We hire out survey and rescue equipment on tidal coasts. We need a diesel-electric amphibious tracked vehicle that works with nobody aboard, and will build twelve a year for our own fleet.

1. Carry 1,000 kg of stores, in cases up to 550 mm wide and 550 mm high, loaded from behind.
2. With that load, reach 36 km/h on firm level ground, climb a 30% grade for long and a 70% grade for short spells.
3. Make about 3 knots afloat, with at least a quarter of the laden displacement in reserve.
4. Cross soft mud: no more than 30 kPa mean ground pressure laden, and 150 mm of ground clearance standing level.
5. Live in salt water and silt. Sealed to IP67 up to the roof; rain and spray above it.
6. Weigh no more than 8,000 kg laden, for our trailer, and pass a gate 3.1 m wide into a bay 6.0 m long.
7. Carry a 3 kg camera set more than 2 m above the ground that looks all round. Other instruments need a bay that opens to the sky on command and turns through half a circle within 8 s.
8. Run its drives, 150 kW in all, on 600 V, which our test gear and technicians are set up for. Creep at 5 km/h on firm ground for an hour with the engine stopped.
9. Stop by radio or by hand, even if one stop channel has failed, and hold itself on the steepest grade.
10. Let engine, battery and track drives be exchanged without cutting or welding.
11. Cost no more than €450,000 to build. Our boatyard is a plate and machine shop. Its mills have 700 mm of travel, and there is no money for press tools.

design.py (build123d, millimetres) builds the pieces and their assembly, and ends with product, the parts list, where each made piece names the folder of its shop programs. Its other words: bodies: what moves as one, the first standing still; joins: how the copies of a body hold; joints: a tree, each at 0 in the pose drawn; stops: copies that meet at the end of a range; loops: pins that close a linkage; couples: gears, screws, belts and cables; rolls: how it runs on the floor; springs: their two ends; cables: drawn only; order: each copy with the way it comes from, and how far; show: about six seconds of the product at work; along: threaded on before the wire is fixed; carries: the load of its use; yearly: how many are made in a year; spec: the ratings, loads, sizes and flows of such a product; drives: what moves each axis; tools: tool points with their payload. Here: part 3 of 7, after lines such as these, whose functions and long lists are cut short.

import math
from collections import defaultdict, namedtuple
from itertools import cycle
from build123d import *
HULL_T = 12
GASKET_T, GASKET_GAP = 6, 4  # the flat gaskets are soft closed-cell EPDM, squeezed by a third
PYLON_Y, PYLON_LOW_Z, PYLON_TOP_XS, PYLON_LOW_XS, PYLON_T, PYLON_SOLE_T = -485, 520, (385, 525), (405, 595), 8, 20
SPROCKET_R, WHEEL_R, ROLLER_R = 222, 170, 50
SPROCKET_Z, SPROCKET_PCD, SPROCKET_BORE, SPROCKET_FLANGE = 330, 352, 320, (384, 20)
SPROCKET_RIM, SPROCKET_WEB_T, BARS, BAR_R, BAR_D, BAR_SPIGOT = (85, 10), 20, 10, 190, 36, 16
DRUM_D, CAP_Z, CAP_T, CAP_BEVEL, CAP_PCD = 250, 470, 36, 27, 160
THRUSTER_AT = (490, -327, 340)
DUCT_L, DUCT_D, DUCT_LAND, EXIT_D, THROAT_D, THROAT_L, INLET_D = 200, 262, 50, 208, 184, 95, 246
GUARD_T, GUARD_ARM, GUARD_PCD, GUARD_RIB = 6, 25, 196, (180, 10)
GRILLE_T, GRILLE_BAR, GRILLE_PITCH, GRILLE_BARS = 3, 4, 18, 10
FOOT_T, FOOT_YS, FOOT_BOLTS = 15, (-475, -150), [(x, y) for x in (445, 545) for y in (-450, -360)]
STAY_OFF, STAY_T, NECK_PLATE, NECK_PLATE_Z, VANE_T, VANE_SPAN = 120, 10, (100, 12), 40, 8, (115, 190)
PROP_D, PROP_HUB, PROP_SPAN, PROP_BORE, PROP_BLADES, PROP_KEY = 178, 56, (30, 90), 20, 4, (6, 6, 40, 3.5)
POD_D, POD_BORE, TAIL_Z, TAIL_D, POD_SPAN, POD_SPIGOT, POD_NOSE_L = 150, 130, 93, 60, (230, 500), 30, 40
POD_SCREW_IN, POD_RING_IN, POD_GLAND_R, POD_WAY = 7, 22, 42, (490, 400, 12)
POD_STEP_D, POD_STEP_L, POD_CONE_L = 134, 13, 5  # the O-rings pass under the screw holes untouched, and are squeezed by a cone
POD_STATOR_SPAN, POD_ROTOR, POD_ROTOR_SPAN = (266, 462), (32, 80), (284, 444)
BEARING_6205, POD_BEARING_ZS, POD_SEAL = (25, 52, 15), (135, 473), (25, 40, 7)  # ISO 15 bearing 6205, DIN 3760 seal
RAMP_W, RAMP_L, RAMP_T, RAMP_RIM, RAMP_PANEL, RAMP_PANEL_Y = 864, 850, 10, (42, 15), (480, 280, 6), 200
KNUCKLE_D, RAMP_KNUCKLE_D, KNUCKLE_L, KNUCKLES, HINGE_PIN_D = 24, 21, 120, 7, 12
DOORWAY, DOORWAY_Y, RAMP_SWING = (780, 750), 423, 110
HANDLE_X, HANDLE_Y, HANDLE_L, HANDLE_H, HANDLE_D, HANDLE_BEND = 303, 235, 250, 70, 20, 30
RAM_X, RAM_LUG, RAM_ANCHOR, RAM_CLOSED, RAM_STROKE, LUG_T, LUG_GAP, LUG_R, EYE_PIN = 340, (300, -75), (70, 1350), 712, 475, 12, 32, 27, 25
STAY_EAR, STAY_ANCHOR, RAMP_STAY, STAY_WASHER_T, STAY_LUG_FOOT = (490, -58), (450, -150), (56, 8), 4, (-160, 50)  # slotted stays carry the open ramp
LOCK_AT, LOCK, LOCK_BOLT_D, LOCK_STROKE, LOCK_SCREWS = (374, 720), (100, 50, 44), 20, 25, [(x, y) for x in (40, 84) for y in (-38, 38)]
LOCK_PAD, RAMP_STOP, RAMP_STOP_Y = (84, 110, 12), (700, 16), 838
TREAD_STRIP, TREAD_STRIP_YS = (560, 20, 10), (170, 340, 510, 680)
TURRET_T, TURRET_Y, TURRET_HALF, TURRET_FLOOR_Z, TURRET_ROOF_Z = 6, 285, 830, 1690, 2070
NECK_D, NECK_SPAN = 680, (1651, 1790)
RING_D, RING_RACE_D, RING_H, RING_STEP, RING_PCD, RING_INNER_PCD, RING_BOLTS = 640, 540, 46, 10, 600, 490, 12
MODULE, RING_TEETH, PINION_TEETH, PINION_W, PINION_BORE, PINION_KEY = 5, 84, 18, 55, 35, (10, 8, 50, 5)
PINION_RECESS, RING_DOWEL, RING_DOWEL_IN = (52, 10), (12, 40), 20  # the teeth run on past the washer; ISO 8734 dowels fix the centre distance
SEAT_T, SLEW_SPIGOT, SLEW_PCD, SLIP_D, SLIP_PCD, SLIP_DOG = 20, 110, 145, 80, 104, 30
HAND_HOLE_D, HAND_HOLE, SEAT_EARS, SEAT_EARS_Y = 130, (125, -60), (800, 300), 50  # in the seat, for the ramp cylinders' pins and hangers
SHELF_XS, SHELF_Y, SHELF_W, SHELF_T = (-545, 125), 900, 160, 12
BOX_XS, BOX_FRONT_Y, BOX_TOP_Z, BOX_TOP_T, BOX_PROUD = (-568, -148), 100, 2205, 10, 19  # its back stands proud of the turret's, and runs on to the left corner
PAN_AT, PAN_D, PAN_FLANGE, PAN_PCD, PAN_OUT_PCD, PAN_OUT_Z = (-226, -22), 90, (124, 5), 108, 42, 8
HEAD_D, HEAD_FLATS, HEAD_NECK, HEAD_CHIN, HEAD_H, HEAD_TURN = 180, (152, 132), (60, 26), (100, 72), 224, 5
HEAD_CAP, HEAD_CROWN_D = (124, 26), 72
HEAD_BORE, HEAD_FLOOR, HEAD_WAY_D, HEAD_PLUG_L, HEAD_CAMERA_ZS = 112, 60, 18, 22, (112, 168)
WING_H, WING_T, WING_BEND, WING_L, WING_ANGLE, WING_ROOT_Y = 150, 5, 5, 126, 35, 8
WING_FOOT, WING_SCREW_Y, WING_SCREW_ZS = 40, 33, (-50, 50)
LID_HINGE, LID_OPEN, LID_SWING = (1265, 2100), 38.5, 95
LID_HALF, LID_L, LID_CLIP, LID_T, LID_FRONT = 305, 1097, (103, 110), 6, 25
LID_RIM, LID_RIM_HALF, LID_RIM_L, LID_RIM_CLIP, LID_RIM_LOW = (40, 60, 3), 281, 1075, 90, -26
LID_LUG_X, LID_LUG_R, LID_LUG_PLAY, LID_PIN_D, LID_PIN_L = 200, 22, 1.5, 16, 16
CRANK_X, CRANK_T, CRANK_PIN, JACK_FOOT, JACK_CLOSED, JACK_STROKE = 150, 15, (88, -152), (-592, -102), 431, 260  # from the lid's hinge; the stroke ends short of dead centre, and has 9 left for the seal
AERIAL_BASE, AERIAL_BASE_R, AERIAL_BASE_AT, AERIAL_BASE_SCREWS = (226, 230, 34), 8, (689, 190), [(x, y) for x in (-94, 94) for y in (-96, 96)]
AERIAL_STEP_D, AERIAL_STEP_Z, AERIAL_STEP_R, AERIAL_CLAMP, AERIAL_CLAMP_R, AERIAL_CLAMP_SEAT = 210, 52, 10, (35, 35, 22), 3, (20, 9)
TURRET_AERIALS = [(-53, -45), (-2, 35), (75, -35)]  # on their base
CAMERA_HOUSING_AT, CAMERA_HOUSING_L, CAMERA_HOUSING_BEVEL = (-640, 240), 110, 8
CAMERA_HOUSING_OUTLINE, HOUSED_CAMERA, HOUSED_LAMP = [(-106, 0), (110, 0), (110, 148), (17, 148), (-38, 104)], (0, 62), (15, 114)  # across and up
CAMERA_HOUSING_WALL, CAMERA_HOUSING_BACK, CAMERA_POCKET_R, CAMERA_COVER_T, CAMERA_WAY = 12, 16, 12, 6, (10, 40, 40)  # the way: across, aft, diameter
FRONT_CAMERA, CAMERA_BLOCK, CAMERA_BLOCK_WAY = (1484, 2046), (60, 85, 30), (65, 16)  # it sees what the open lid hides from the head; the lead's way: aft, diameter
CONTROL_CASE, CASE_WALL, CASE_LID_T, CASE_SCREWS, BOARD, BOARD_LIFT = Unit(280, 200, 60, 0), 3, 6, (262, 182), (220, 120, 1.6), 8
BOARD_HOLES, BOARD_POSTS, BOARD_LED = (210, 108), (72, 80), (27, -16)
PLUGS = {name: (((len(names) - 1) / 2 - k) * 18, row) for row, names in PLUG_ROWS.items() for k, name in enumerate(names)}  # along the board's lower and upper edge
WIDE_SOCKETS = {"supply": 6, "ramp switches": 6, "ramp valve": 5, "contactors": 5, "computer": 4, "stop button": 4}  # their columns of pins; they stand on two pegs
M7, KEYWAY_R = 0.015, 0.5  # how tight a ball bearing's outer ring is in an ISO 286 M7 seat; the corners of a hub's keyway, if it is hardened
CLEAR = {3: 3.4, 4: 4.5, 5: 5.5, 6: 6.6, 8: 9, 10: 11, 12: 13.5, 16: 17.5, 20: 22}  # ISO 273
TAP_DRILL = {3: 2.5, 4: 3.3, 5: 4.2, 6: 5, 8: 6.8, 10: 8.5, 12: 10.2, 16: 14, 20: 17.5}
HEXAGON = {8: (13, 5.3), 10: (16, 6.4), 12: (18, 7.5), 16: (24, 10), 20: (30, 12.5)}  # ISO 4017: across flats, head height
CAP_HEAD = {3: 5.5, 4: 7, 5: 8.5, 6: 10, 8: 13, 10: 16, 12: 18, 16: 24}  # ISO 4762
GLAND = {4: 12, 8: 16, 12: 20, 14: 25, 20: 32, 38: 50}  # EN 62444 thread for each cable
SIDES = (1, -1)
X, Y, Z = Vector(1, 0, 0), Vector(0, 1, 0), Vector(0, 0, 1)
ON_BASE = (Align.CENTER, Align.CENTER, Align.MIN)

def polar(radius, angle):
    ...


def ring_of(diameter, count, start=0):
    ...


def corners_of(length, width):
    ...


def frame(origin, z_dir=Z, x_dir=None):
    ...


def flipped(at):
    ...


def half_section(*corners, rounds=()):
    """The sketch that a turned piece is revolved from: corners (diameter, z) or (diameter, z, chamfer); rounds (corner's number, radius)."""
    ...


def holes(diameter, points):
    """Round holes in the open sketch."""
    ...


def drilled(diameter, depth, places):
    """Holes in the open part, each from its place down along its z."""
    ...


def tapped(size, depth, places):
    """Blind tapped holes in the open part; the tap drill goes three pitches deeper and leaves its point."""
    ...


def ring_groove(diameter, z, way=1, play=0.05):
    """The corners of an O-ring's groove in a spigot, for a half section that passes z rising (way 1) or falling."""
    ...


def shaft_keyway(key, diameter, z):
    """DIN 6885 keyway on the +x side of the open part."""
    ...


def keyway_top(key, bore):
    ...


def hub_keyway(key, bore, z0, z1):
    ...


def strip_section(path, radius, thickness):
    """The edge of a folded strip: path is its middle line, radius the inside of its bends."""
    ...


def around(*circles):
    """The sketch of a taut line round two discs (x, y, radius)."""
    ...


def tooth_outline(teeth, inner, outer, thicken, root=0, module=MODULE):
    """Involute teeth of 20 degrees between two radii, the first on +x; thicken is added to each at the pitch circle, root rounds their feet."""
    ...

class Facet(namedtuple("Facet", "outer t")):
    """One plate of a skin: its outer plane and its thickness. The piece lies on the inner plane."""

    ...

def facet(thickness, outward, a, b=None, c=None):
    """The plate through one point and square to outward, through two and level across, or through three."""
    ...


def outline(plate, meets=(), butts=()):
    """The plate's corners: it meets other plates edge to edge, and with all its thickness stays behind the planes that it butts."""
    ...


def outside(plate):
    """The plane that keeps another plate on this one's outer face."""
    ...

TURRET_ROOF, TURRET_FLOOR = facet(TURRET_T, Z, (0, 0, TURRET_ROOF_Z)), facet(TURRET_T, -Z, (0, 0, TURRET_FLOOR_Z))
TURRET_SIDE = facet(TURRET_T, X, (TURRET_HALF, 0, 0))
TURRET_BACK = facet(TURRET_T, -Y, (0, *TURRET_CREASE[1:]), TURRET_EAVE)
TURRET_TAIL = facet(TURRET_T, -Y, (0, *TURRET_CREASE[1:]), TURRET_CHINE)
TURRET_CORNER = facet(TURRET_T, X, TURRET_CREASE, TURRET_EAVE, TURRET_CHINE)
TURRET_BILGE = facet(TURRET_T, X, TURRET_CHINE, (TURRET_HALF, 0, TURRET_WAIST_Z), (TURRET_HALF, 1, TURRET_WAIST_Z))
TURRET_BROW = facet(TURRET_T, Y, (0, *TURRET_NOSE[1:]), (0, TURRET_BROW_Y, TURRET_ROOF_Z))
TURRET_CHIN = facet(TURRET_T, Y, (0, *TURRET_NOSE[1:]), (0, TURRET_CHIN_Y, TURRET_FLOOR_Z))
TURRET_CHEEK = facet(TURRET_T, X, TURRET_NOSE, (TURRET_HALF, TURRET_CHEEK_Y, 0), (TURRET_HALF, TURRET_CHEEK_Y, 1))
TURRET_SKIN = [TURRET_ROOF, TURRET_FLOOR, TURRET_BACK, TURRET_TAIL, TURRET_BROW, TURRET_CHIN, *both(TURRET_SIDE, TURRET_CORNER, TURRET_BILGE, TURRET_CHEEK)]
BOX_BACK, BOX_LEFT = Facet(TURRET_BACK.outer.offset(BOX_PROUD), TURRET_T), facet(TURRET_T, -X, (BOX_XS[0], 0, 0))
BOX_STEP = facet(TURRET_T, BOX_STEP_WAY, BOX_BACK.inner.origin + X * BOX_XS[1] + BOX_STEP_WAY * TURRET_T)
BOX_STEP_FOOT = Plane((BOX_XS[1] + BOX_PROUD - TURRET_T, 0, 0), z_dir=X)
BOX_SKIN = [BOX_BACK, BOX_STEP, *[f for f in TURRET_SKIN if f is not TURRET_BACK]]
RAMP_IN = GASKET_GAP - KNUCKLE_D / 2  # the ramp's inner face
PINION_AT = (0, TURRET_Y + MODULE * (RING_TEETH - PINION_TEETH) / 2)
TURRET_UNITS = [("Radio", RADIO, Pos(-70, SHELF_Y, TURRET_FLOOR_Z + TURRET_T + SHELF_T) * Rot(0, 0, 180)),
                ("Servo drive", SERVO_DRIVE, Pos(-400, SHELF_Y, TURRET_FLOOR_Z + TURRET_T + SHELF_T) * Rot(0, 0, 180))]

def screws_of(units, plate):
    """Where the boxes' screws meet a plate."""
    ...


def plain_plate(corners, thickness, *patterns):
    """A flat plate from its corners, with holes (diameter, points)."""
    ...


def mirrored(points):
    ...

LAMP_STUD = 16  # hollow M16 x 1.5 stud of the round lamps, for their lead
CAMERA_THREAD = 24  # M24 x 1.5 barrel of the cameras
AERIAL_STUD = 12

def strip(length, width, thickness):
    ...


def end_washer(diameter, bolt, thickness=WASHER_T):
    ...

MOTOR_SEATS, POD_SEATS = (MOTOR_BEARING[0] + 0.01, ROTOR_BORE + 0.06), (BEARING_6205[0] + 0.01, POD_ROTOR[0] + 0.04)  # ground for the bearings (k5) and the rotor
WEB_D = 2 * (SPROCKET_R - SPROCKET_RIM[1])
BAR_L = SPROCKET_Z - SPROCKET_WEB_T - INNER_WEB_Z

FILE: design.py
def sprocket_web(bolted):
    with BuildPart() as web:
        with BuildSketch():
            Circle(WEB_D / 2 - 0.1)
            Circle(SPROCKET_BORE / 2 + 0.4, mode=Mode.SUBTRACT)
            holes(BAR_SPIGOT + 0.3, ring_of(2 * BAR_R, BARS))
            if bolted:
                holes(16, ring_of(SPROCKET_PCD, BARS, 180 / BARS))
        extrude(amount=SPROCKET_WEB_T)
    return web.part


def make_sprocket_inner_web():
    return sprocket_web(False)


def make_sprocket_outer_web():
    return sprocket_web(True)


def make_sprocket_rim():
    with BuildPart() as rim:
        Cylinder(SPROCKET_R, SPROCKET_RIM[0], align=ON_BASE)
        Cylinder(WEB_D / 2, SPROCKET_RIM[0], align=ON_BASE, mode=Mode.SUBTRACT)
    return rim.part


def make_sprocket_bar():
    end = SPROCKET_WEB_T - 4
    with BuildPart() as bar:
        revolve(half_section((0, -end), (BAR_SPIGOT, -end, 1), (BAR_SPIGOT, 0), (BAR_D, 0, 1), (BAR_D, BAR_L, 1), (BAR_SPIGOT, BAR_L), (BAR_SPIGOT, BAR_L + end, 1), (0, BAR_L + end)), Axis.Z)
    return bar.part


CAP_SEAT = 22  # the screw heads lie sunk


def make_drum_cap():
    with BuildPart() as cap:
        revolve(half_section((0, 24), (120, 24), (120, 0, 1), (DRUM_D, 0, 1), (DRUM_D, CAP_T, CAP_BEVEL), (0, CAP_T)), Axis.Z)
        places = [(*p, CAP_T) for p in ring_of(CAP_PCD, 4, 45)]
        drilled(CLEAR[10], CAP_T, places)
        drilled(18, CAP_T - CAP_SEAT, places)
    return cap.part


# ---------------------------------------------------------------- Thrusters

def duct_outside(z):
    return EXIT_D + (DUCT_D - EXIT_D) * min(z / (DUCT_L - DUCT_LAND), 1)


def duct_inside(z):
    return THROAT_D + (INLET_D - THROAT_D) * (z - THROAT_L) / (DUCT_L - THROAT_L)


def tail_outside(z):
    return TAIL_D + (POD_D - TAIL_D) * (z - TAIL_Z) / (POD_SPAN[0] - 5 - TAIL_Z)


def make_duct():
    with BuildPart() as duct:
        revolve(half_section((THROAT_D, 0, 1), (EXIT_D, 0), (DUCT_D, DUCT_L - DUCT_LAND), (DUCT_D, DUCT_L), (INLET_D, DUCT_L), (THROAT_D, THROAT_L),
                             rounds=[(3, 3), (4, 4), (5, 60)]), Axis.Z)
        tapped(5, 13, [Pos(*p) * Rot(180, 0, 0) for p in ring_of(GUARD_PCD, 4)])
    return duct.part


def make_duct_guard():
    with BuildPart() as guard:
        with BuildSketch():
            Circle(EXIT_D / 2)
            Circle(THROAT_D / 2, mode=Mode.SUBTRACT)
            Rectangle(GUARD_PCD, GUARD_ARM)
            Rectangle(GUARD_ARM, GUARD_PCD)
            Circle(GUARD_ARM)
            holes(CLEAR[5], ring_of(GUARD_PCD, 4))
        extrude(amount=GUARD_T)
    return guard.part


def make_duct_grille():
    """Upright bars behind the cross, which keep weed and rope out of the blades when they run astern; x is up."""
    with BuildPart() as grille:
        with BuildSketch():
            with GridLocations(0, GRILLE_PITCH, 1, GRILLE_BARS):
                Rectangle(EXIT_D, GRILLE_BAR)
            Circle(GUARD_PCD / 2, mode=Mode.INTERSECT)
        with BuildSketch():
            Circle(EXIT_D / 2)
            Circle(THROAT_D / 2, mode=Mode.SUBTRACT)
        extrude(amount=GRILLE_T)
        drilled(CLEAR[5], GRILLE_T, [(*p, GRILLE_T) for p in ring_of(GUARD_PCD, 4)])
    return grille.part


def make_guard_rib():
    length, width = GUARD_RIB
    with BuildPart() as rib:
        with BuildSketch():
            Rectangle(length, width)
            Rectangle(width, length)
            Circle(GUARD_ARM - 4)
        extrude(amount=GUARD_T)
    return rib.part


def make_duct_vane():
    z0, z1 = VANE_SPAN
    return plain_plate([(tail_outside(z0) / 2, z0), (duct_inside(z0) / 2 - 0.12, z0), (duct_inside(z1) / 2 - 0.12, z1), (tail_outside(z1) / 2, z1)], VANE_T)


FOOT_Z = PYLON_LOW_Z - FOOT_T


def make_thruster_foot():
    x, (y0, y1), wide = THRUSTER_AT[0], FOOT_YS, STAY_OFF + STAY_T + 5
    return plain_plate([(x - 75, y0), (x + 85, y0), (x + 85, y1 - 170), (x + wide, y1 - 110), (x + wide, y1), (x - wide, y1), (x - wide, y1 - 110), (x - 75, y1 - 170)],
                       FOOT_T, (CLEAR[12], FOOT_BOLTS))


def make_thruster_stay():
    low = THRUSTER_AT[2] + math.sqrt((DUCT_D / 2) ** 2 - STAY_OFF ** 2)
    land = THRUSTER_AT[1] + DUCT_L - DUCT_LAND
    return plain_plate([(land, low), (land + DUCT_LAND - 5, low), (FOOT_YS[1] - 5, FOOT_Z), (FOOT_YS[1] - 105, FOOT_Z)], STAY_T)


def make_thruster_neck():
    with BuildPart() as neck:
        with BuildSketch():
            Rectangle(NECK_PLATE[0], FOOT_Z - THRUSTER_AT[2], align=(Align.CENTER, Align.MIN))
            Circle(duct_outside(NECK_PLATE_Z + NECK_PLATE[1]) / 2, mode=Mode.SUBTRACT)
        extrude(amount=NECK_PLATE[1])
    return neck.part


POD_RING_D, POD_PLUG, POD_STEP = 124, POD_BORE - 0.05, POD_STEP_D - 0.1
POD_SEAT, POD_FLOAT = BEARING_6205[1] - M7, BEARING_6205[1] + 0.03  # the rear bearing is fast, the front one floats


def pod_screws(z, diameter):
    return [frame((*polar(diameter / 2, a), z), Vector(*polar(1, a))) for a in (45, 135, 225, 315)]


def pod_spigot(z, way):
    """The corners of a spigot whose shoulder is at z."""
    return [(POD_STEP, z), (POD_STEP, z + way * POD_STEP_L, 0.5), (POD_PLUG, z + way * POD_STEP_L), *ring_groove(POD_BORE, z + way * POD_RING_IN, way), (POD_PLUG, z + way * POD_SPIGOT, 1.5)]


def make_pod_tail():
    z, seat, seals = POD_SPAN[0], POD_BEARING_ZS[0], TAIL_Z + 2 * POD_SEAL[2] + 1
    with BuildPart() as tail:
        revolve(half_section((POD_SEAL[1], TAIL_Z, 0.8), (TAIL_D, TAIL_Z), (POD_D, z - 5), (POD_D, z), *pod_spigot(z, 1), (90, z + POD_SPIGOT), (56, z - 40), (56, seat + 20),
                             (POD_SEAT, seat + 17), (POD_SEAT, seat), (44, seat), (44, seat - 3), (30, seat - 3), (30, seals), (POD_SEAL[1], seals)), Axis.Z)
        tapped(6, 14, pod_screws(z + POD_SCREW_IN, POD_STEP))
    return tail.part


def make_pod_tube():
    z0, z1 = POD_SPAN
    with BuildPart() as tube:
        revolve(half_section((POD_BORE, z0 + POD_STEP_L + POD_CONE_L), (POD_STEP_D, z0 + POD_STEP_L), (POD_STEP_D, z0, 1), (POD_D, z0, 0.5), (POD_D, z1, 0.5),
                             (POD_STEP_D, z1, 1), (POD_STEP_D, z1 - POD_STEP_L), (POD_BORE, z1 - POD_STEP_L - POD_CONE_L)), Axis.Z)
        drilled(CLEAR[6], 14, pod_screws(z0 + POD_SCREW_IN, POD_D) + pod_screws(z1 - POD_SCREW_IN, POD_D))
    return tube.part


def make_pod_nose():
    z, back = POD_SPAN[1], POD_BEARING_ZS[1] + BEARING_6205[2] + 0.2
    with BuildPart() as nose:
        revolve(half_section((0, z + POD_NOSE_L), (POD_D, z + POD_NOSE_L), (POD_D, z), *pod_spigot(z, -1), (POD_FLOAT, z - POD_SPIGOT, 1), (POD_FLOAT, back),
                             (44, back), (44, back + 6), (0, back + 6), rounds=[(1, 18)]), Axis.Z)
        tapped(6, 14, pod_screws(z - POD_SCREW_IN, POD_STEP))
        drilled(18.5, POD_NOSE_L + POD_SPIGOT, [(POD_GLAND_R, 0, z + POD_NOSE_L)])
        drilled(GLAND[POD_WAY[2]], 14, [(POD_GLAND_R, 0, z + POD_NOSE_L)])
    return nose.part


PROP_THREAD, PROP_THREAD_SPAN = 16, (8, 30)


def make_propeller_shaft():
    (seat, rotor), hub, (z0, z1), width = POD_SEATS, PROP_BORE - 0.02, POD_BEARING_ZS, BEARING_6205[2]
    relief = PROP_THREAD_SPAN[1] + 5
    with BuildPart() as shaft:
        revolve(half_section((0, PROP_THREAD_SPAN[0]), (PROP_THREAD, PROP_THREAD_SPAN[0], 1.5), (PROP_THREAD, PROP_THREAD_SPAN[1]), (13, PROP_THREAD_SPAN[1]), (13, relief), (hub, relief, 0.5),
                             (hub, PROP_SPAN[1]), (seat, PROP_SPAN[1], 0.8), (seat, z0 + width), (31, z0 + width), (31, POD_ROTOR_SPAN[0] - 30), (38, POD_ROTOR_SPAN[0] - 24),
                             (38, POD_ROTOR_SPAN[0]), (rotor, POD_ROTOR_SPAN[0]), (rotor, z1, 0.5), (seat, z1), (seat, z1 + width, 1), (0, z1 + width)), Axis.Z)
        shaft_keyway(PROP_KEY, PROP_BORE, sum(PROP_SPAN) / 2)
    return shaft.part


# Blade sections: distance from the axis, half chord across, half height along the shaft, thickness
BLADE = [(18, 13, 24, 12), (45, 27, 24, 9), (70, 38, 22, 7), (94, 44, 19, 5)]
BLADE_ROOT = 1.5


def blade_section(x, chord, rise, thick):
    """Corners from the trailing edge over the back to the leading edge, and home along the face."""
    z = sum(PROP_SPAN) / 2
    return [(x, -chord, z - rise + 1.5), (x, 0, z + thick), (x, chord, z + rise + 1.5), (x, chord, z + rise - 1.5), (x, 0, z - thick / 3), (x, -chord, z - rise - 1.5)]


def blade_outline(corners):
    return Wire([Edge.make_spline([Vector(p) for p in corners[:3]]), Edge.make_line(corners[2], corners[3]),
                 Edge.make_spline([Vector(p) for p in corners[3:]]), Edge.make_line(corners[5], corners[0])])


def propeller_casting():
    with BuildPart() as casting:
        with PolarLocations(0, PROP_BLADES, start_angle=45):
            add(Solid.make_loft([blade_outline(blade_section(*row)) for row in BLADE]))
        Cylinder(PROP_D / 2, 2 * DUCT_L, mode=Mode.INTERSECT)
        with Locations((0, 0, PROP_SPAN[0])):
            Cylinder(PROP_HUB / 2, PROP_SPAN[1] - PROP_SPAN[0], align=ON_BASE)
        hub = casting.faces().filter_by(GeomType.CYLINDER).sort_by(SortBy.AREA)[-1]
        fillet([edge for root in hub.inner_wires() for edge in root.edges()], BLADE_ROOT)
    return casting.part


def make_propeller():
    with BuildPart() as propeller:
        add(propeller_casting())
        drilled(PROP_BORE, PROP_SPAN[1], [(0, 0, PROP_SPAN[1])])
        hub_keyway(PROP_KEY, PROP_BORE, *PROP_SPAN)
    return propeller.part


# ---------------------------------------------------------------- Ramp

KNUCKLE_XS = [(k - KNUCKLES // 2) * KNUCKLE_L for k in range(KNUCKLES)]  # the hull's and the ramp's in turn
RAMP_EDGE = KNUCKLE_D / 2 + 2
HANDLE_BOLTS = mirrored([(HANDLE_X, HANDLE_Y + way * HANDLE_L / 2) for way in SIDES])


def make_ramp_plate():
    with BuildPart() as plate:
        with BuildSketch():
            with Locations((0, (RAMP_L + RAMP_EDGE) / 2)):
                RectangleRounded(RAMP_W, RAMP_L - RAMP_EDGE, 10)
            with Locations(*[(x, RAMP_KNUCKLE_D / 2) for x in KNUCKLE_XS[1::2]]):
                Rectangle(KNUCKLE_L - 10, 10, align=(Align.CENTER, Align.MIN))  # tabs for the knuckles
            holes(CLEAR[10], HANDLE_BOLTS)
        extrude(amount=RAMP_T)
    return plate.part


def make_ramp_rim():
    width, thick = RAMP_RIM
    with BuildPart() as rim:
        with BuildSketch():
            with Locations((0, (RAMP_L + RAMP_EDGE) / 2)):
                RectangleRounded(RAMP_W - 8, RAMP_L - RAMP_EDGE - 8, 8)
                RectangleRounded(RAMP_W - 2 * width, RAMP_L - RAMP_EDGE - 2 * width, 8, mode=Mode.SUBTRACT)
        extrude(amount=thick)
    return rim.part


def make_ramp_panel():
    with BuildPart() as panel:
        with BuildSketch():
            RectangleRounded(*RAMP_PANEL[:2], 15)
        extrude(amount=RAMP_PANEL[2])
    return panel.part


def make_ramp_gasket():
    with BuildPart() as gasket:
        with BuildSketch():
            RectangleRounded(DOORWAY[0] + 56, DOORWAY[1] + 56, 50)
            RectangleRounded(DOORWAY[0] + 16, DOORWAY[1] + 16, 30, mode=Mode.SUBTRACT)
        extrude(amount=GASKET_T)
    return gasket.part


RIB_EYES = [(y, RAMP_IN - z) for y, z in (RAM_LUG, STAY_EAR)]  # for the cylinder and the stay
KEEPER, KEEPER_D = (LOCK_AT[1], GASKET_GAP + HULL_T + LOCK_PAD[2] + LOCK[2] / 2), LOCK_BOLT_D + 0.5


def make_ramp_rib():
    """Drawn with x up the ramp and y inward from its inner face."""
    y, height = RIB_EYES[0]
    with BuildPart() as rib:
        with BuildSketch():
            Polygon((80, 0), (770, 0), (KEEPER[0] + 20, 55), (y + 90, 55), (y + 19, height + 19), (y - 19, height + 19), (y - 90, 32), (80, 12), align=None)
            with Locations(*RIB_EYES, KEEPER):
                Circle(LUG_R)
            holes(EYE_PIN, RIB_EYES)
            holes(KEEPER_D, [KEEPER])
        extrude(amount=LUG_T)
    return rib.part


def stay_reach(swing):
    """From the stay's pin on the ramp to its pin on the jamb."""
    return (Vector(STAY_EAR).rotate(Axis.Z, swing) - Vector(STAY_ANCHOR)).length


def make_ramp_stay():
    """Slides on the jamb's pin, and hangs on it by the end of its slot when the ramp is open."""
    (width, thick), bore, near, far = RAMP_STAY, EYE_PIN + 0.3, stay_reach(0) - 10, stay_reach(RAMP_SWING) - 0.2
    with BuildPart() as stay:
        with BuildSketch():
            with Locations(((far + 5) / 2, 0)):
                SlotCenterToCenter(far + 5, width)
            with Locations(((near + far) / 2, 0)):
                SlotCenterToCenter(far - near, bore, mode=Mode.SUBTRACT)
            holes(bore, [(0, 0)])
        extrude(amount=thick)
    return stay.part

def make_stay_lug():
    """Drawn with x up the jamb from its pin and y inward from the stern plate."""
    (low, high), height = STAY_LUG_FOOT, -STAY_ANCHOR[1] - KNUCKLE_D / 2 - HULL_T
    with BuildPart() as lug:
        with BuildSketch():
            Polygon((low, 0), (high, 0), (LUG_R, height), (-19, height + 19), align=None)
            with Locations((0, height)):
                Circle(LUG_R)
            holes(EYE_PIN, [(0, height)])
        extrude(amount=LUG_T)
    return lug.part


def make_lock_pad():
    """Takes the lock's screws, so that none goes through the stern."""
    (length, width, thick), start = LOCK_PAD, DOORWAY[0] / 2 + 4 - LOCK_AT[0]
    return plain_plate([(start, -width / 2), (start + length, -width / 2), (start + length, width / 2), (start, width / 2)], thick, (8, LOCK_SCREWS))


def make_ramp_stop():
    """The shut ramp bears on it, so that the gasket is squeezed by a third and no more."""
    return strip(*RAMP_STOP, GASKET_GAP)


def make_ramp_tread():
    with BuildPart() as tread:
        Box(*TREAD_STRIP, align=ON_BASE)
    return tread.part


def make_cylinder_hanger():
    rise = SEAT_Z - RAM_ANCHOR[1]
    with BuildPart() as hanger:
        with BuildSketch():
            Polygon((-LUG_R, 0), (LUG_R, 0), (90, rise), (-130, rise), align=None)
            Circle(LUG_R)
            holes(EYE_PIN, [(0, 0)])
        extrude(amount=LUG_T)
    return hanger.part


RAM_PIN_L = LUG_GAP + 2 * LUG_T
STAY_PLAY = 0.5
STAY_GAP = RAMP_STAY[1] + STAY_PLAY
STAY_PIN_L = RAM_PIN_L + STAY_WASHER_T + STAY_GAP


def headed_pin(length):
    with BuildPart() as pin:
        revolve(half_section((0, -6), (34, -6, 1), (34, 0), (EYE_PIN - 0.1, 0), (EYE_PIN - 0.1, length, 1), (0, length)), Axis.Z)
        tapped(10, 20, [(0, 0, length)])
    return pin.part


def make_cylinder_pin():
    return headed_pin(RAM_PIN_L)


def make_stay_pin():
    return headed_pin(STAY_PIN_L)


def make_pin_washer():
    return end_washer(32, 10, 4)


def knuckle(diameter, length):
    bore = HINGE_PIN_D + 0.5
    with BuildPart() as tube:
        revolve(half_section((bore, -length / 2), (diameter, -length / 2, 0.5), (diameter, length / 2, 0.5), (bore, length / 2)), Axis.Z)
    return tube.part


def make_hull_knuckle():
    return knuckle(KNUCKLE_D, KNUCKLE_L)


def make_ramp_knuckle():
    return knuckle(RAMP_KNUCKLE_D, KNUCKLE_L - 1)


HINGE_PIN_L = KNUCKLES * KNUCKLE_L + 24


def make_hinge_pin():
    with BuildPart() as pin:
        Cylinder(HINGE_PIN_D / 2, HINGE_PIN_L)  # M12 at both ends; it is set in waterproof grease
    return pin.part


def make_handle():
    with BuildPart() as handle:
        with BuildLine(Plane.YZ):
            FilletPolyline((-HANDLE_L / 2, 0), (-HANDLE_L / 2, HANDLE_H), (HANDLE_L / 2, HANDLE_H), (HANDLE_L / 2, 0), radius=HANDLE_BEND)
        with BuildSketch():
            with Locations((0, -HANDLE_L / 2)):
                Circle(HANDLE_D / 2)
        sweep()
        tapped(10, 18, [Pos(0, way * HANDLE_L / 2) * Rot(180, 0, 0) for way in SIDES])
    return handle.part


# ---------------------------------------------------------------- Turret

def turret_outline(plate, skin=TURRET_SKIN, butts=()):
    return outline(plate, [f for f in skin if (f.outer.z_dir - plate.outer.z_dir).length > 1e-6], butts)


def lid_shape(half, length, clip, front):
    """Corners of the lid or its opening, from the hinge."""
    return [(half, -front), (-half, -front), (-half, clip[1] - length), (clip[0] - half, -length), (half - clip[0], -length), (half, clip[1] - length)]


def rim_shape(inset):
    clip = LID_RIM_CLIP - inset * (2 - math.sqrt(2))
    return lid_shape(LID_RIM_HALF - inset, LID_RIM_L - inset, (clip, clip), LID_FRONT + inset)


PAN_HOLE, CAMERA_HOLE = (PAN_AT[0] + 32, PAN_AT[1]), (CAMERA_HOUSING_AT[0] + CAMERA_WAY[0], CAMERA_HOUSING_AT[1] - CAMERA_WAY[1])
AERIAL_HOLES = [(AERIAL_BASE_AT[0] + x, AERIAL_BASE_AT[1] + y) for x, y in TURRET_AERIALS]


def make_turret_roof():
    with BuildPart() as roof:
        with BuildSketch():
            Polygon(*turret_outline(TURRET_ROOF), align=None)
            for butts in ([BOX_STEP_FOOT, BOX_BACK.inner], [outside(BOX_LEFT)]):
                Polygon(*turret_outline(TURRET_ROOF, BOX_SKIN, butts), align=None)
            with Locations((0, LID_HINGE[0])):
                Polygon(*rim_shape(LID_RIM[0]), align=None, mode=Mode.SUBTRACT)
            with Locations(((PAN_AT[0] + PAN_HOLE[0]) / 2, PAN_AT[1])):
                SlotCenterToCenter(PAN_HOLE[0] - PAN_AT[0], 40, mode=Mode.SUBTRACT)  # the leads hang plumb, clear of its edge
            holes(34, AERIAL_HOLES)
            holes(GLAND[14], [CAMERA_HOLE])
            with Locations(AERIAL_BASE_AT):
                holes(CLEAR[12], AERIAL_BASE_SCREWS)
        extrude(amount=TURRET_T)
    return roof.part


def make_turret_floor():
    with BuildPart() as floor:
        with BuildSketch():
            Polygon(*turret_outline(TURRET_FLOOR), align=None)
            holes(NECK_D + 0.4, TURRET_FLOOR.plan([(0, TURRET_Y)]))
        extrude(amount=TURRET_T)
    return floor.part


SHELF = facet(SHELF_T, Z, (0, 0, TURRET_FLOOR_Z + TURRET_T + SHELF_T))


def make_turret_shelf():
    """Takes the boxes' screws, so that none goes through the floor."""
    (x0, x1), y0, y1 = SHELF_XS, SHELF_Y - SHELF_W / 2, SHELF_Y + SHELF_W / 2
    return plain_plate([(x0, y0), (x1, y0), (x1, y1), (x0, y1)], SHELF_T, (8, screws_of(TURRET_UNITS, SHELF)))


def make_turret_tail():
    """The undercut at the rear, notched for the neck; on the left it runs on up to the box's back."""
    lean = abs(TURRET_TAIL.outer.z_dir.Z)
    slip = TURRET_T * math.sqrt(1 - lean ** 2) / lean / 2
    middle = Facet(TURRET_TAIL.outer.offset(-TURRET_T / 2), TURRET_T).under(0, TURRET_Y)
    with BuildPart() as plate:
        with BuildSketch():
            Polygon(*turret_outline(TURRET_TAIL), align=None)
            Polygon(*turret_outline(TURRET_TAIL, BOX_SKIN, [BOX_STEP_FOOT]), align=None)
            with Locations(TURRET_TAIL.flat(middle)):
                Ellipse(NECK_D / 2 + slip * lean + 0.2, NECK_D / 2 / lean + slip + 0.2, mode=Mode.SUBTRACT)
        extrude(amount=TURRET_T)
    return plate.part


def make_turret_back():
    return plain_plate(turret_outline(TURRET_BACK, butts=[Plane(BOX_STEP_FOOT.origin, z_dir=-X)]), TURRET_T)


def make_turret_corner():
    return plain_plate(turret_outline(TURRET_CORNER), TURRET_T)


def make_left_turret_corner():
    return plain_plate(turret_outline(TURRET_CORNER.twin, BOX_SKIN), TURRET_T)


def make_turret_side():
    return plain_plate(turret_outline(TURRET_SIDE), TURRET_T)


def make_turret_bilge():
    return plain_plate(turret_outline(TURRET_BILGE), TURRET_T)


def make_turret_cheek():
    return plain_plate(turret_outline(TURRET_CHEEK), TURRET_T)


def make_turret_brow():
    return plain_plate(turret_outline(TURRET_BROW), TURRET_T, (CAMERA_BLOCK_WAY[1] + 4, TURRET_BROW.plan([(0, FRONT_CAMERA[0] - CAMERA_BLOCK_WAY[0])])))


def make_turret_chin():
    return plain_plate(turret_outline(TURRET_CHIN), TURRET_T)


def make_turret_neck():
    with BuildPart() as neck:
        Cylinder(NECK_D / 2, NECK_SPAN[1] - NECK_SPAN[0], align=ON_BASE)
        Cylinder(NECK_D / 2 - TURRET_T, NECK_SPAN[1] - NECK_SPAN[0], align=ON_BASE, mode=Mode.SUBTRACT)
    return neck.part


def make_turret_base():
    """Sits on the slewing ring and shuts the hull off from the turret; its middle drives the slip ring."""
    with BuildPart() as base:
        with BuildSketch():
            Circle(NECK_D / 2 - TURRET_T - 0.2)
            holes(CLEAR[12], ring_of(RING_INNER_PCD, RING_BOLTS, 15))
            holes(RING_DOWEL[0], ring_of(RING_INNER_PCD, 2))
            RectangleRounded(SLIP_DOG + 0.5, SLIP_DOG + 0.5, 3, mode=Mode.SUBTRACT)
        extrude(amount=SEAT_T)
    return base.part


def make_turret_seat():
    """Stiffens the roof under the slewing ring, and carries its drive, the slip ring and the ramp cylinders' hangers."""
    with BuildPart() as seat:
        with BuildSketch():
            Circle(RING_D / 2)
            with Locations((0, SEAT_EARS_Y - TURRET_Y)):
                RectangleRounded(*SEAT_EARS, 25)
            holes(CLEAR[12], ring_of(RING_PCD, RING_BOLTS, 15))
            holes(RING_DOWEL[0], ring_of(RING_PCD, 2))
            holes(SLIP_D + 0.4, [(0, 0)])
            holes(HAND_HOLE_D, mirrored([HAND_HOLE]))
            holes(6, ring_of(SLIP_PCD, 4, 45))
            with Locations((0, PINION_AT[1] - TURRET_Y)):
                Circle(SLEW_SPIGOT / 2 + 0.1, mode=Mode.SUBTRACT)
                holes(10, ring_of(SLEW_PCD, 4, 45))
        extrude(amount=SEAT_T)
    return seat.part


PINION_D, PINION_FACE, RECESS_R, BACKLASH = MODULE * (PINION_TEETH + 2), PINION_W + PINION_RECESS[1], 1, 0.4


def make_slew_pinion():
    with BuildPart() as pinion:
        extrude(tooth_outline(PINION_TEETH, PINION_D / 2 - 2.25 * MODULE, PINION_D / 2, -BACKLASH, 0.48 * MODULE), amount=PINION_FACE)
        revolve(half_section((0, PINION_W), (PINION_RECESS[0], PINION_W), (PINION_RECESS[0], PINION_FACE), (0, PINION_FACE), rounds=[(1, RECESS_R)]), Axis.Z, mode=Mode.SUBTRACT)
        drilled(PINION_BORE, PINION_W, [(0, 0, PINION_W)])
        chamfer(pinion.faces().filter_by(GeomType.CYLINDER).sort_by(SortBy.AREA)[-1].edges().filter_by(GeomType.CIRCLE), 1)
        with BuildSketch():
            with Locations((keyway_top(PINION_KEY, PINION_BORE) - PINION_KEY[0], 0)):
                RectangleRounded(2 * PINION_KEY[0], PINION_KEY[0], KEYWAY_R)
        extrude(amount=PINION_W, mode=Mode.SUBTRACT)
    return pinion.part


def make_pinion_washer():
    return end_washer(50, 10, 4)


BOX_WALL_Z, UNDER_BOX_TOP = BOX_TOP_Z - BOX_TOP_T, Plane((0, 0, BOX_TOP_Z - BOX_TOP_T))


def box_back_y(z, face):
    n, o = face.z_dir, face.origin
    return o.Y - (z - o.Z) * n.Z / n.Y


def make_box_back():
    """One plate is the turret's back on the left and the back of the box above it."""
    with BuildPart() as back:
        with BuildSketch():
            Polygon(*turret_outline(BOX_BACK, BOX_SKIN), align=None)
            Polygon(*outline(BOX_BACK, [TURRET_TAIL, BOX_STEP], [BOX_LEFT.outer, UNDER_BOX_TOP]), align=None)
        extrude(amount=TURRET_T)
    return back.part


def make_box_step():
    return plain_plate(turret_outline(BOX_STEP, BOX_SKIN, [outside(TURRET_BACK)]), TURRET_T)


def make_box_front():
    return plain_plate([(BOX_XS[0], TURRET_ROOF_Z), (BOX_XS[1], TURRET_ROOF_Z), (BOX_XS[1], BOX_WALL_Z), (BOX_XS[0], BOX_WALL_Z)], TURRET_T)


def make_box_side():
    rear = [(box_back_y(z, BOX_BACK.inner), z) for z in (BOX_WALL_Z, TURRET_ROOF_Z)]
    return plain_plate([*rear, (BOX_FRONT_Y, TURRET_ROOF_Z), (BOX_FRONT_Y, BOX_WALL_Z)], TURRET_T)


def make_box_top():
    with BuildPart() as top:
        with BuildSketch():
            y0, y1 = box_back_y(BOX_WALL_Z, BOX_BACK.outer), BOX_FRONT_Y + TURRET_T
            Polygon((BOX_XS[0], y0), (BOX_XS[1], y0), (BOX_XS[1], y1), (BOX_XS[0], y1), align=None)
            with Locations(PAN_AT):
                Circle(PAN_D / 2 + 0.15, mode=Mode.SUBTRACT)
                holes(6, ring_of(PAN_PCD, 4))
        extrude(amount=BOX_TOP_T)
    return top.part


HEAD_SCREW_Z, WING_MID_Z = HEAD_H - 13, HEAD_H - WING_H / 2


def head_screws(diameter):
    return [frame((*polar(diameter / 2, a), HEAD_SCREW_Z), Vector(*polar(1, a))) for a in (40, 140)]


def wing_screws(x):
    return [frame((side * x, WING_SCREW_Y, WING_MID_Z + z), side * X) for side in SIDES for z in WING_SCREW_ZS]


def sensor_body_section():
    (neck, neck_l), (chin, chin_z) = HEAD_NECK, HEAD_CHIN
    return half_section((HEAD_WAY_D, 0, 0.5), (neck, 0, 0.5), (neck, neck_l), (chin, neck_l), (HEAD_D, chin_z), (HEAD_D, HEAD_H, 5), (HEAD_BORE, HEAD_H, 1),
                        (HEAD_BORE, HEAD_FLOOR + 20), (HEAD_BORE - 40, HEAD_FLOOR), (HEAD_WAY_D, HEAD_FLOOR))


def make_sensor_body():
    """A square housing with rounded corners, on a tapering chin and a neck."""
    with BuildPart() as body:
        revolve(sensor_body_section(), Axis.Z)
        Box(*HEAD_FLATS, HEAD_H, align=ON_BASE, mode=Mode.INTERSECT)
        drilled(CLEAR[6], HEAD_FLOOR, [(*p, HEAD_FLOOR) for p in ring_of(PAN_OUT_PCD, 4, 45)])
        drilled(CAMERA_THREAD, HEAD_FLATS[1] / 2, [frame((0, HEAD_FLATS[1] / 2, z), Y) for z in HEAD_CAMERA_ZS])
        drilled(CLEAR[5], HEAD_D / 2, head_screws(HEAD_D))
        tapped(6, 13, wing_screws(HEAD_FLATS[0] / 2))
    return body.part


def make_sensor_cap():
    (rim, height), plug, low = HEAD_CAP, HEAD_BORE - 0.1, HEAD_H - HEAD_PLUG_L
    top = HEAD_H + height
    with BuildPart() as cap:
        revolve(half_section((72, low, 1), (plug, low, 1), (plug, HEAD_H), (rim, HEAD_H), (rim, HEAD_H + 3), (HEAD_CROWN_D, top), (0, top), (0, top - 14),
                             (54, top - 14), (72, HEAD_H), rounds=[(5, 20)]), Axis.Z)
        tapped(5, 13, head_screws(plug))
    return cap.part


WING_ROOT = Vector(HEAD_FLATS[0] / 2 + WING_T / 2, WING_ROOT_Y)
WING_PATH = [WING_ROOT + Y * WING_FOOT, WING_ROOT, WING_ROOT + Vector(polar(WING_L, -WING_ANGLE))]


def make_sensor_wing():
    """The right wing, with the foot by which it is screwed to the body's side; turned over, it is the left one."""
    with BuildPart() as wing:
        extrude(strip_section(WING_PATH, WING_BEND, WING_T), amount=WING_H / 2, both=True)
        drilled(CLEAR[6], WING_T, [frame((WING_ROOT.X + WING_T / 2, WING_SCREW_Y, z), X) for z in WING_SCREW_ZS])
    return wing.part


def make_lid_plate():
    return plain_plate(lid_shape(LID_HALF, LID_L, LID_CLIP, LID_FRONT), LID_T)


RIM_PATH = [Vector(p) for p in rim_shape(LID_RIM[0] / 2)]
RIM_MITRES = {"front": (45, 45), "side": (45, 22.5), "corner": (22.5, 22.5), "end": (22.5, 22.5)}
RIM_LENGTHS = {name: (RIM_PATH[k + 1] - RIM_PATH[k]).length for k, name in enumerate(RIM_MITRES)}


def rim_bar(name):
    """A mitred length of box section along x, its inside toward +y."""
    (width, height, wall), length, (first, last) = LID_RIM, RIM_LENGTHS[name], RIM_MITRES[name]
    with BuildPart() as bar:
        with BuildSketch(Plane.YZ.offset(-width)):
            Rectangle(width, height)
            Rectangle(width - 2 * wall, height - 2 * wall, mode=Mode.SUBTRACT)
        extrude(amount=length + 2 * width)
        split(bisect_by=Plane((0, 0, 0), z_dir=(*polar(1, -first), 0)), keep=Keep.TOP)
        split(bisect_by=Plane((length, 0, 0), z_dir=(*polar(1, last), 0)), keep=Keep.BOTTOM)
    return bar.part


def make_lid_front_bar():
    return rim_bar("front")


def make_lid_side_bar():
    return rim_bar("side")


def make_lid_corner_bar():
    return rim_bar("corner")


def make_lid_end_bar():
    return rim_bar("end")


def make_lid_gasket():
    """Hollow, so that the actuator squeezes it evenly to the lid's free end."""
    middle = LID_RIM[0] / 2
    with BuildPart() as gasket:
        for half, z0, z1, mode in ((5, 0, GASKET_T, Mode.ADD), (4, 1, GASKET_T - 1, Mode.SUBTRACT)):
            with BuildSketch(Plane.XY.offset(z0)):
                Polygon(*rim_shape(middle - half), align=None)
                Polygon(*rim_shape(middle + half), align=None, mode=Mode.SUBTRACT)
            extrude(amount=z1 - z0, mode=mode)
    return gasket.part


LID_UNDER = LID_RIM_LOW + LID_RIM[1]


def make_lid_lug():
    with BuildPart() as lug:
        with BuildSketch():
            Circle(LID_LUG_R)
            with Locations((-LID_FRONT, 0)):
                Rectangle(LID_FRONT, 2 * LID_LUG_R, align=(Align.MIN, Align.CENTER))
            holes(LID_PIN_D, [(0, 0)])
        extrude(amount=LUG_T)
    return lug.part


def make_roof_lug():
    with BuildPart() as lug:
        with BuildSketch():
            Circle(LID_LUG_R)
            Rectangle(2 * LID_LUG_R, LID_HINGE[1] - TURRET_ROOF_Z, align=(Align.CENTER, Align.MAX))
            holes(12, [(0, 0)])
        extrude(amount=20)
    return lug.part


def make_lid_crank():
    """A gooseneck that reaches from the lid's front bar round the front edge of the opening."""
    pin = Vector(CRANK_PIN)
    end = math.degrees(math.atan2(pin.Y, pin.X)) % 360
    with BuildPart() as crank:
        with BuildSketch():
            Circle(124)
            Circle(88, mode=Mode.SUBTRACT)
            Polygon((0, 0), (0, LID_UNDER), (-300, LID_UNDER), (-300, -300), polar(400, end), align=None, mode=Mode.INTERSECT)
            with Locations((-LID_FRONT - LID_RIM[0], LID_UNDER)):
                Rectangle(40, LID_RIM[1], align=Align.MAX)
            add(around((*polar(106, end), 18), (pin.X, pin.Y, 15)))
            holes(10.2, [CRANK_PIN])
        extrude(amount=CRANK_T)
    return crank.part


def make_actuator_post():
    """Its foot runs on as a keel from the turret's neck to its chin."""
    drop = TURRET_FLOOR_Z + TURRET_T - LID_HINGE[1] - JACK_FOOT[1]
    with BuildPart() as post:
        with BuildSketch():
            Polygon((-15, 0), (-78, drop), (542, drop), (542, drop + 15), (122, drop + 70), (15, -90), (15, 0), align=None)
            Circle(15)
            holes(10.2, [(0, 0)])
        extrude(amount=CRANK_T)
    return post.part


def make_aerial_base():
    """A square foot, and on it a round step with a rounded edge."""
    with BuildPart() as base:
        with BuildSketch():
            RectangleRounded(*AERIAL_BASE[:2], AERIAL_BASE_R)
        extrude(amount=AERIAL_BASE[2])
        chamfer(base.faces().sort_by(Axis.Z)[-1].edges(), 1)
        Cylinder(AERIAL_STEP_D / 2, AERIAL_STEP_Z, align=ON_BASE)
        fillet(base.faces().sort_by(Axis.Z)[-1].edges(), AERIAL_STEP_R)
        drilled(CLEAR[12], AERIAL_BASE[2], [(*p, AERIAL_BASE[2]) for p in AERIAL_BASE_SCREWS])
        drilled(TAP_DRILL[AERIAL_STUD], AERIAL_STEP_Z, [(*p, AERIAL_STEP_Z) for p in TURRET_AERIALS])
        drilled(AERIAL_STUD, 20, [(*p, AERIAL_STEP_Z) for p in TURRET_AERIALS])
    return base.part


def make_aerial_clamp():
    """Holds a corner of the aerial base down, and shrouds its screw's head."""
    (bore, seat), height = AERIAL_CLAMP_SEAT, AERIAL_CLAMP[2]
    with BuildPart() as clamp:
        with BuildSketch():
            RectangleRounded(*AERIAL_CLAMP[:2], AERIAL_CLAMP_R)
            holes(CLEAR[12], [(0, 0)])
        extrude(amount=height)
        drilled(bore, height - seat, [(0, 0, height)])
    return clamp.part


def make_lift_lug():
    with BuildPart() as lug:
        with BuildSketch():
            Polygon((-55, 0), (55, 0), (22, 52), (-22, 52), align=None)
            fillet(vertices().group_by(Axis.Y)[-1], 12)
            holes(24, [(0, 26)])
        extrude(amount=20)
    return lug.part


def camera_housing_outline(inset=0):
    with BuildSketch() as shape:
        Polygon(*CAMERA_HOUSING_OUTLINE, align=None)
        if inset:
            offset(amount=-inset, kind=Kind.INTERSECTION)
    return shape.sketch


def camera_pocket():
    with BuildSketch() as pocket:
        add(camera_housing_outline(CAMERA_HOUSING_WALL))
        fillet(pocket.vertices(), CAMERA_POCKET_R)
    return pocket.sketch


CAMERA_COVER_SCREWS = [(corner.X, corner.Y) for corner in camera_housing_outline(7).vertices()]


def make_camera_housing():
    """z runs aft from its open front; the leads of the camera and the lamp go down through its floor."""
    length, (way_x, way_z, way_d) = CAMERA_HOUSING_L, CAMERA_WAY
    with BuildPart() as housing:
        extrude(camera_housing_outline(), amount=length)
        chamfer(housing.edges().group_by(Axis.Z)[-1], CAMERA_HOUSING_BEVEL)
        extrude(camera_pocket(), amount=length - CAMERA_HOUSING_BACK, mode=Mode.SUBTRACT)
        drilled(LAMP_STUD, CAMERA_HOUSING_BACK, [(*p, length) for p in (HOUSED_CAMERA, HOUSED_LAMP)])
        drilled(way_d, CAMERA_HOUSING_WALL, [frame((way_x, 0, way_z), -Y)])
        tapped(5, 12, [flipped(Pos(p)) for p in CAMERA_COVER_SCREWS])
    return housing.part


def make_camera_cover():
    """Lies on flange sealant."""
    with BuildPart() as cover:
        with BuildSketch():
            add(camera_housing_outline(1))
            holes(CLEAR[5], CAMERA_COVER_SCREWS)
        extrude(amount=CAMERA_COVER_T)
    return cover.part


FRONT_CAMERA_AT = Pos(0, *FRONT_CAMERA)
CAMERA_BLOCK_SOLE = Plane(FRONT_CAMERA_AT.inverse() * Location(TURRET_BROW.outer))


def make_camera_block():
    """Stands on the slanted brow, so that its camera looks level; the lead goes down through its sole."""
    (width, length, rise), (aft, way_d) = CAMERA_BLOCK, CAMERA_BLOCK_WAY
    with BuildPart() as block:
        with Locations((0, 0, rise)):
            Box(width, length, 4 * rise, align=(Align.CENTER, Align.MAX, Align.MAX))
        split(bisect_by=CAMERA_BLOCK_SOLE, keep=Keep.TOP)
        drilled(CAMERA_THREAD, aft + way_d / 2, [frame((0, 0, 0), Y)])
        drilled(way_d, 4 * rise, [(0, -aft, 0)])
    return block.part


# ---------------------------------------------------------------- Control box

BOARD_SCREWS = corners_of(*BOARD_HOLES) + corners_of(*BOARD_POSTS)
BOARD_Z = CASE_WALL + BOARD_LIFT
PLUG_Z = BOARD_Z + BOARD[2] + 4


def make_control_case():
    """Each lead is sealed by a split grommet in the frame in front of its plug."""
    length, width, height, _ = CONTROL_CASE
    with BuildPart() as case:
        add(unit_box(CONTROL_CASE, bevel=0))
        with Locations((0, 0, PLUG_Z)):
            Box(BOARD[0], width + 16, 18)  # cable entry frames
        with BuildSketch(Plane.XY.offset(CASE_WALL)):
            RectangleRounded(length - 2 * CASE_WALL, width - 2 * CASE_WALL, 7)
            holes(16, corners_of(*CASE_SCREWS))
        extrude(amount=height, mode=Mode.SUBTRACT)
        for x, y in BOARD_SCREWS:
            rod(7, CASE_WALL, BOARD_Z, x, y)
        drilled(3, BOARD_LIFT, [(*p, BOARD_Z) for p in BOARD_SCREWS])
        drilled(5, 14, [(*p, height) for p in corners_of(*CASE_SCREWS)])
        drilled(8.6, 12, [frame((x, row * (width / 2 + 8), PLUG_Z), Y * row) for x, row in PLUGS.values()])
    return case.part


def make_control_cover():
    with BuildPart() as cover:
        with BuildSketch():
            RectangleRounded(CONTROL_CASE.length, CONTROL_CASE.width, 10)
            holes(CLEAR[5], corners_of(*CASE_SCREWS))
        extrude(amount=CASE_LID_T)
        with Locations((0, 0, CASE_LID_T / 2)):
            Box(CASE_SCREWS[0] - 20, CASE_SCREWS[1], CASE_LID_T / 2, align=(Align.CENTER, Align.CENTER, Align.MAX), mode=Mode.SUBTRACT)
    return cover.part


def socket_pegs(name):
    """Where the pegs of a Micro-Fit socket stand, from its middle."""
    return [way * (1.5 * WIDE_SOCKETS[name] - 3.65) for way in SIDES] if name in WIDE_SOCKETS else [0]


def make_control_board():
    with BuildPart() as board:
        with BuildSketch():
            RectangleRounded(*BOARD[:2], 3)
            holes(3.2, BOARD_SCREWS)
            holes(3, [(x + dx, row * (BOARD[1] / 2 - 4.6)) for name, (x, row) in PLUGS.items() for dx in socket_pegs(name)])
        extrude(amount=BOARD[2])
    return board.part


# ---------------------------------------------------------------- Bought parts

def hexagon(flats, height, z=0):
    """Adds a hexagon with chamfered corners to the open part."""
    with BuildPart(mode=Mode.PRIVATE) as nut:
        with BuildSketch(Plane.XY.offset(z)):
            RegularPolygon(flats / 2, 6, major_radius=False)
        extrude(amount=height)
        revolve(half_section((0, z), (1.2 * flats, z), (1.2 * flats, z + height - 0.06 * flats), (flats - 0.2, z + height), (0, z + height)), Axis.Z, mode=Mode.INTERSECT)
    add(nut.part)


def rod(diameter, z0, z1, x=0, y=0, mode=Mode.ADD):
    """Adds a round bar along z to the open part."""
    with Locations((x, y, z0)):
        Cylinder(diameter / 2, z1 - z0, align=ON_BASE, mode=mode)


def key_socket(flats, depth, z):
    with BuildSketch(Plane.XY.offset(z)) as recess:
        RegularPolygon(flats / 2, 6, major_radius=False)
    extrude(recess.sketch, amount=-depth, mode=Mode.SUBTRACT)


def hex_bolt(size, length):
    with BuildPart() as bolt:
        rod(size, -length, 0)
        hexagon(*HEXAGON[size])
    return bolt.part


def cap_screw(size, length):
    with BuildPart() as screw:
        revolve(half_section((0, -length), (size, -length), (size, 0), (CAP_HEAD[size], 0), (CAP_HEAD[size], size, size / 10), (0, size)), Axis.Z)
        key_socket(0.8 * size, 0.55 * size, size)
    return screw.part


def button_screw(size, length):
    head, height = 1.75 * size, 0.55 * size
    with BuildPart() as screw:
        with BuildSketch(Plane.XZ):
            with BuildLine():
                Polyline((0.2 * head, height), (0, height), (0, -length), (size / 2, -length), (size / 2, 0), (head / 2, 0), (head / 2, 0.15 * height))
                ThreePointArc((head / 2, 0.15 * height), (0.38 * head, 0.65 * height), (0.2 * head, height))
            make_face()
        revolve(axis=Axis.Z)
        key_socket(0.6 * size, 0.3 * size, height)
    return screw.part


def lock_nut(size):
    flats, height = HEXAGON[size][0], {10: 8.4, 12: 10.8, 16: 14.8, 20: 18}[size]
    with BuildPart() as nut:
        hexagon(flats, height)
        revolve(half_section((0, height), (0.94 * flats, height), (0.8 * flats, height + 0.3 * size), (0, height + 0.3 * size)), Axis.Z)
        rod(size, 0, 2 * size, mode=Mode.SUBTRACT)
    return nut.part


def make_dome_nut():
    with BuildPart() as nut:
        hexagon(18, 9.6)
        revolve(half_section((0, 9.6), (17.1, 9.6), (17.1, 24), (0, 24), rounds=[(2, 8.4)]), Axis.Z)
        rod(HINGE_PIN_D, 0, 14.4, mode=Mode.SUBTRACT)
    return nut.part


def shoulder_screw(shoulder, length, thread, thread_l, head, head_h):
    """ISO 7379; z = 0 is the shoulder that seats."""
    with BuildPart() as screw:
        revolve(half_section((0, -thread_l), (thread, -thread_l), (thread, 0), (shoulder - 0.04, 0), (shoulder - 0.04, length), (head, length), (head, length + head_h, 1),
                             (0, length + head_h)), Axis.Z)
        key_socket(shoulder / 2, head_h / 2, length + head_h)
    return screw.part


def make_flange_bolt():
    """DIN 6921 M20 x 25."""
    with BuildPart() as bolt:
        revolve(half_section((0, -25), (20, -25), (20, 0), (43, 0), (43, 3), (28, 6), (0, 6)), Axis.Z)
        hexagon(27, 15.1, 3)
    return bolt.part


def make_set_screw():
    """ISO 4026 M12 x 20."""
    with BuildPart() as screw:
        revolve(half_section((0, -20), (12, -20, 1.75), (12, 0), (0, 0)), Axis.Z)
        key_socket(6, 8, 0)
    return screw.part


def make_grease_nipple():
    """DIN 71412 A M6."""
    with BuildPart() as nipple:
        revolve(half_section((0, -5.5), (6, -5.5, 0.6), (6, 3), (4.9, 4.4), (4.9, 5.8), (6.5, 6.8), (6.5, 7.9), (3.2, 10.5), (0, 10.5)), Axis.Z)
        with BuildSketch():
            RegularPolygon(3.5, 6, major_radius=False, rotation=30)
        extrude(amount=3)
        rod(2, 10, 11, mode=Mode.SUBTRACT)
        with Locations((0, 0, 9.6)):
            Sphere(0.9)  # the ball that closes it
        rod(2.5, -5.5, 3, mode=Mode.SUBTRACT)
    return nipple.part


def make_lid_screw():
    return shoulder_screw(LID_PIN_D, LID_PIN_L, 12, 18, 24, 11)


def ring(bore, outside, width, z=0):
    with BuildPart() as part:
        rod(outside, z, z + width)
        rod(bore, z, z + width, mode=Mode.SUBTRACT)
    return part.part
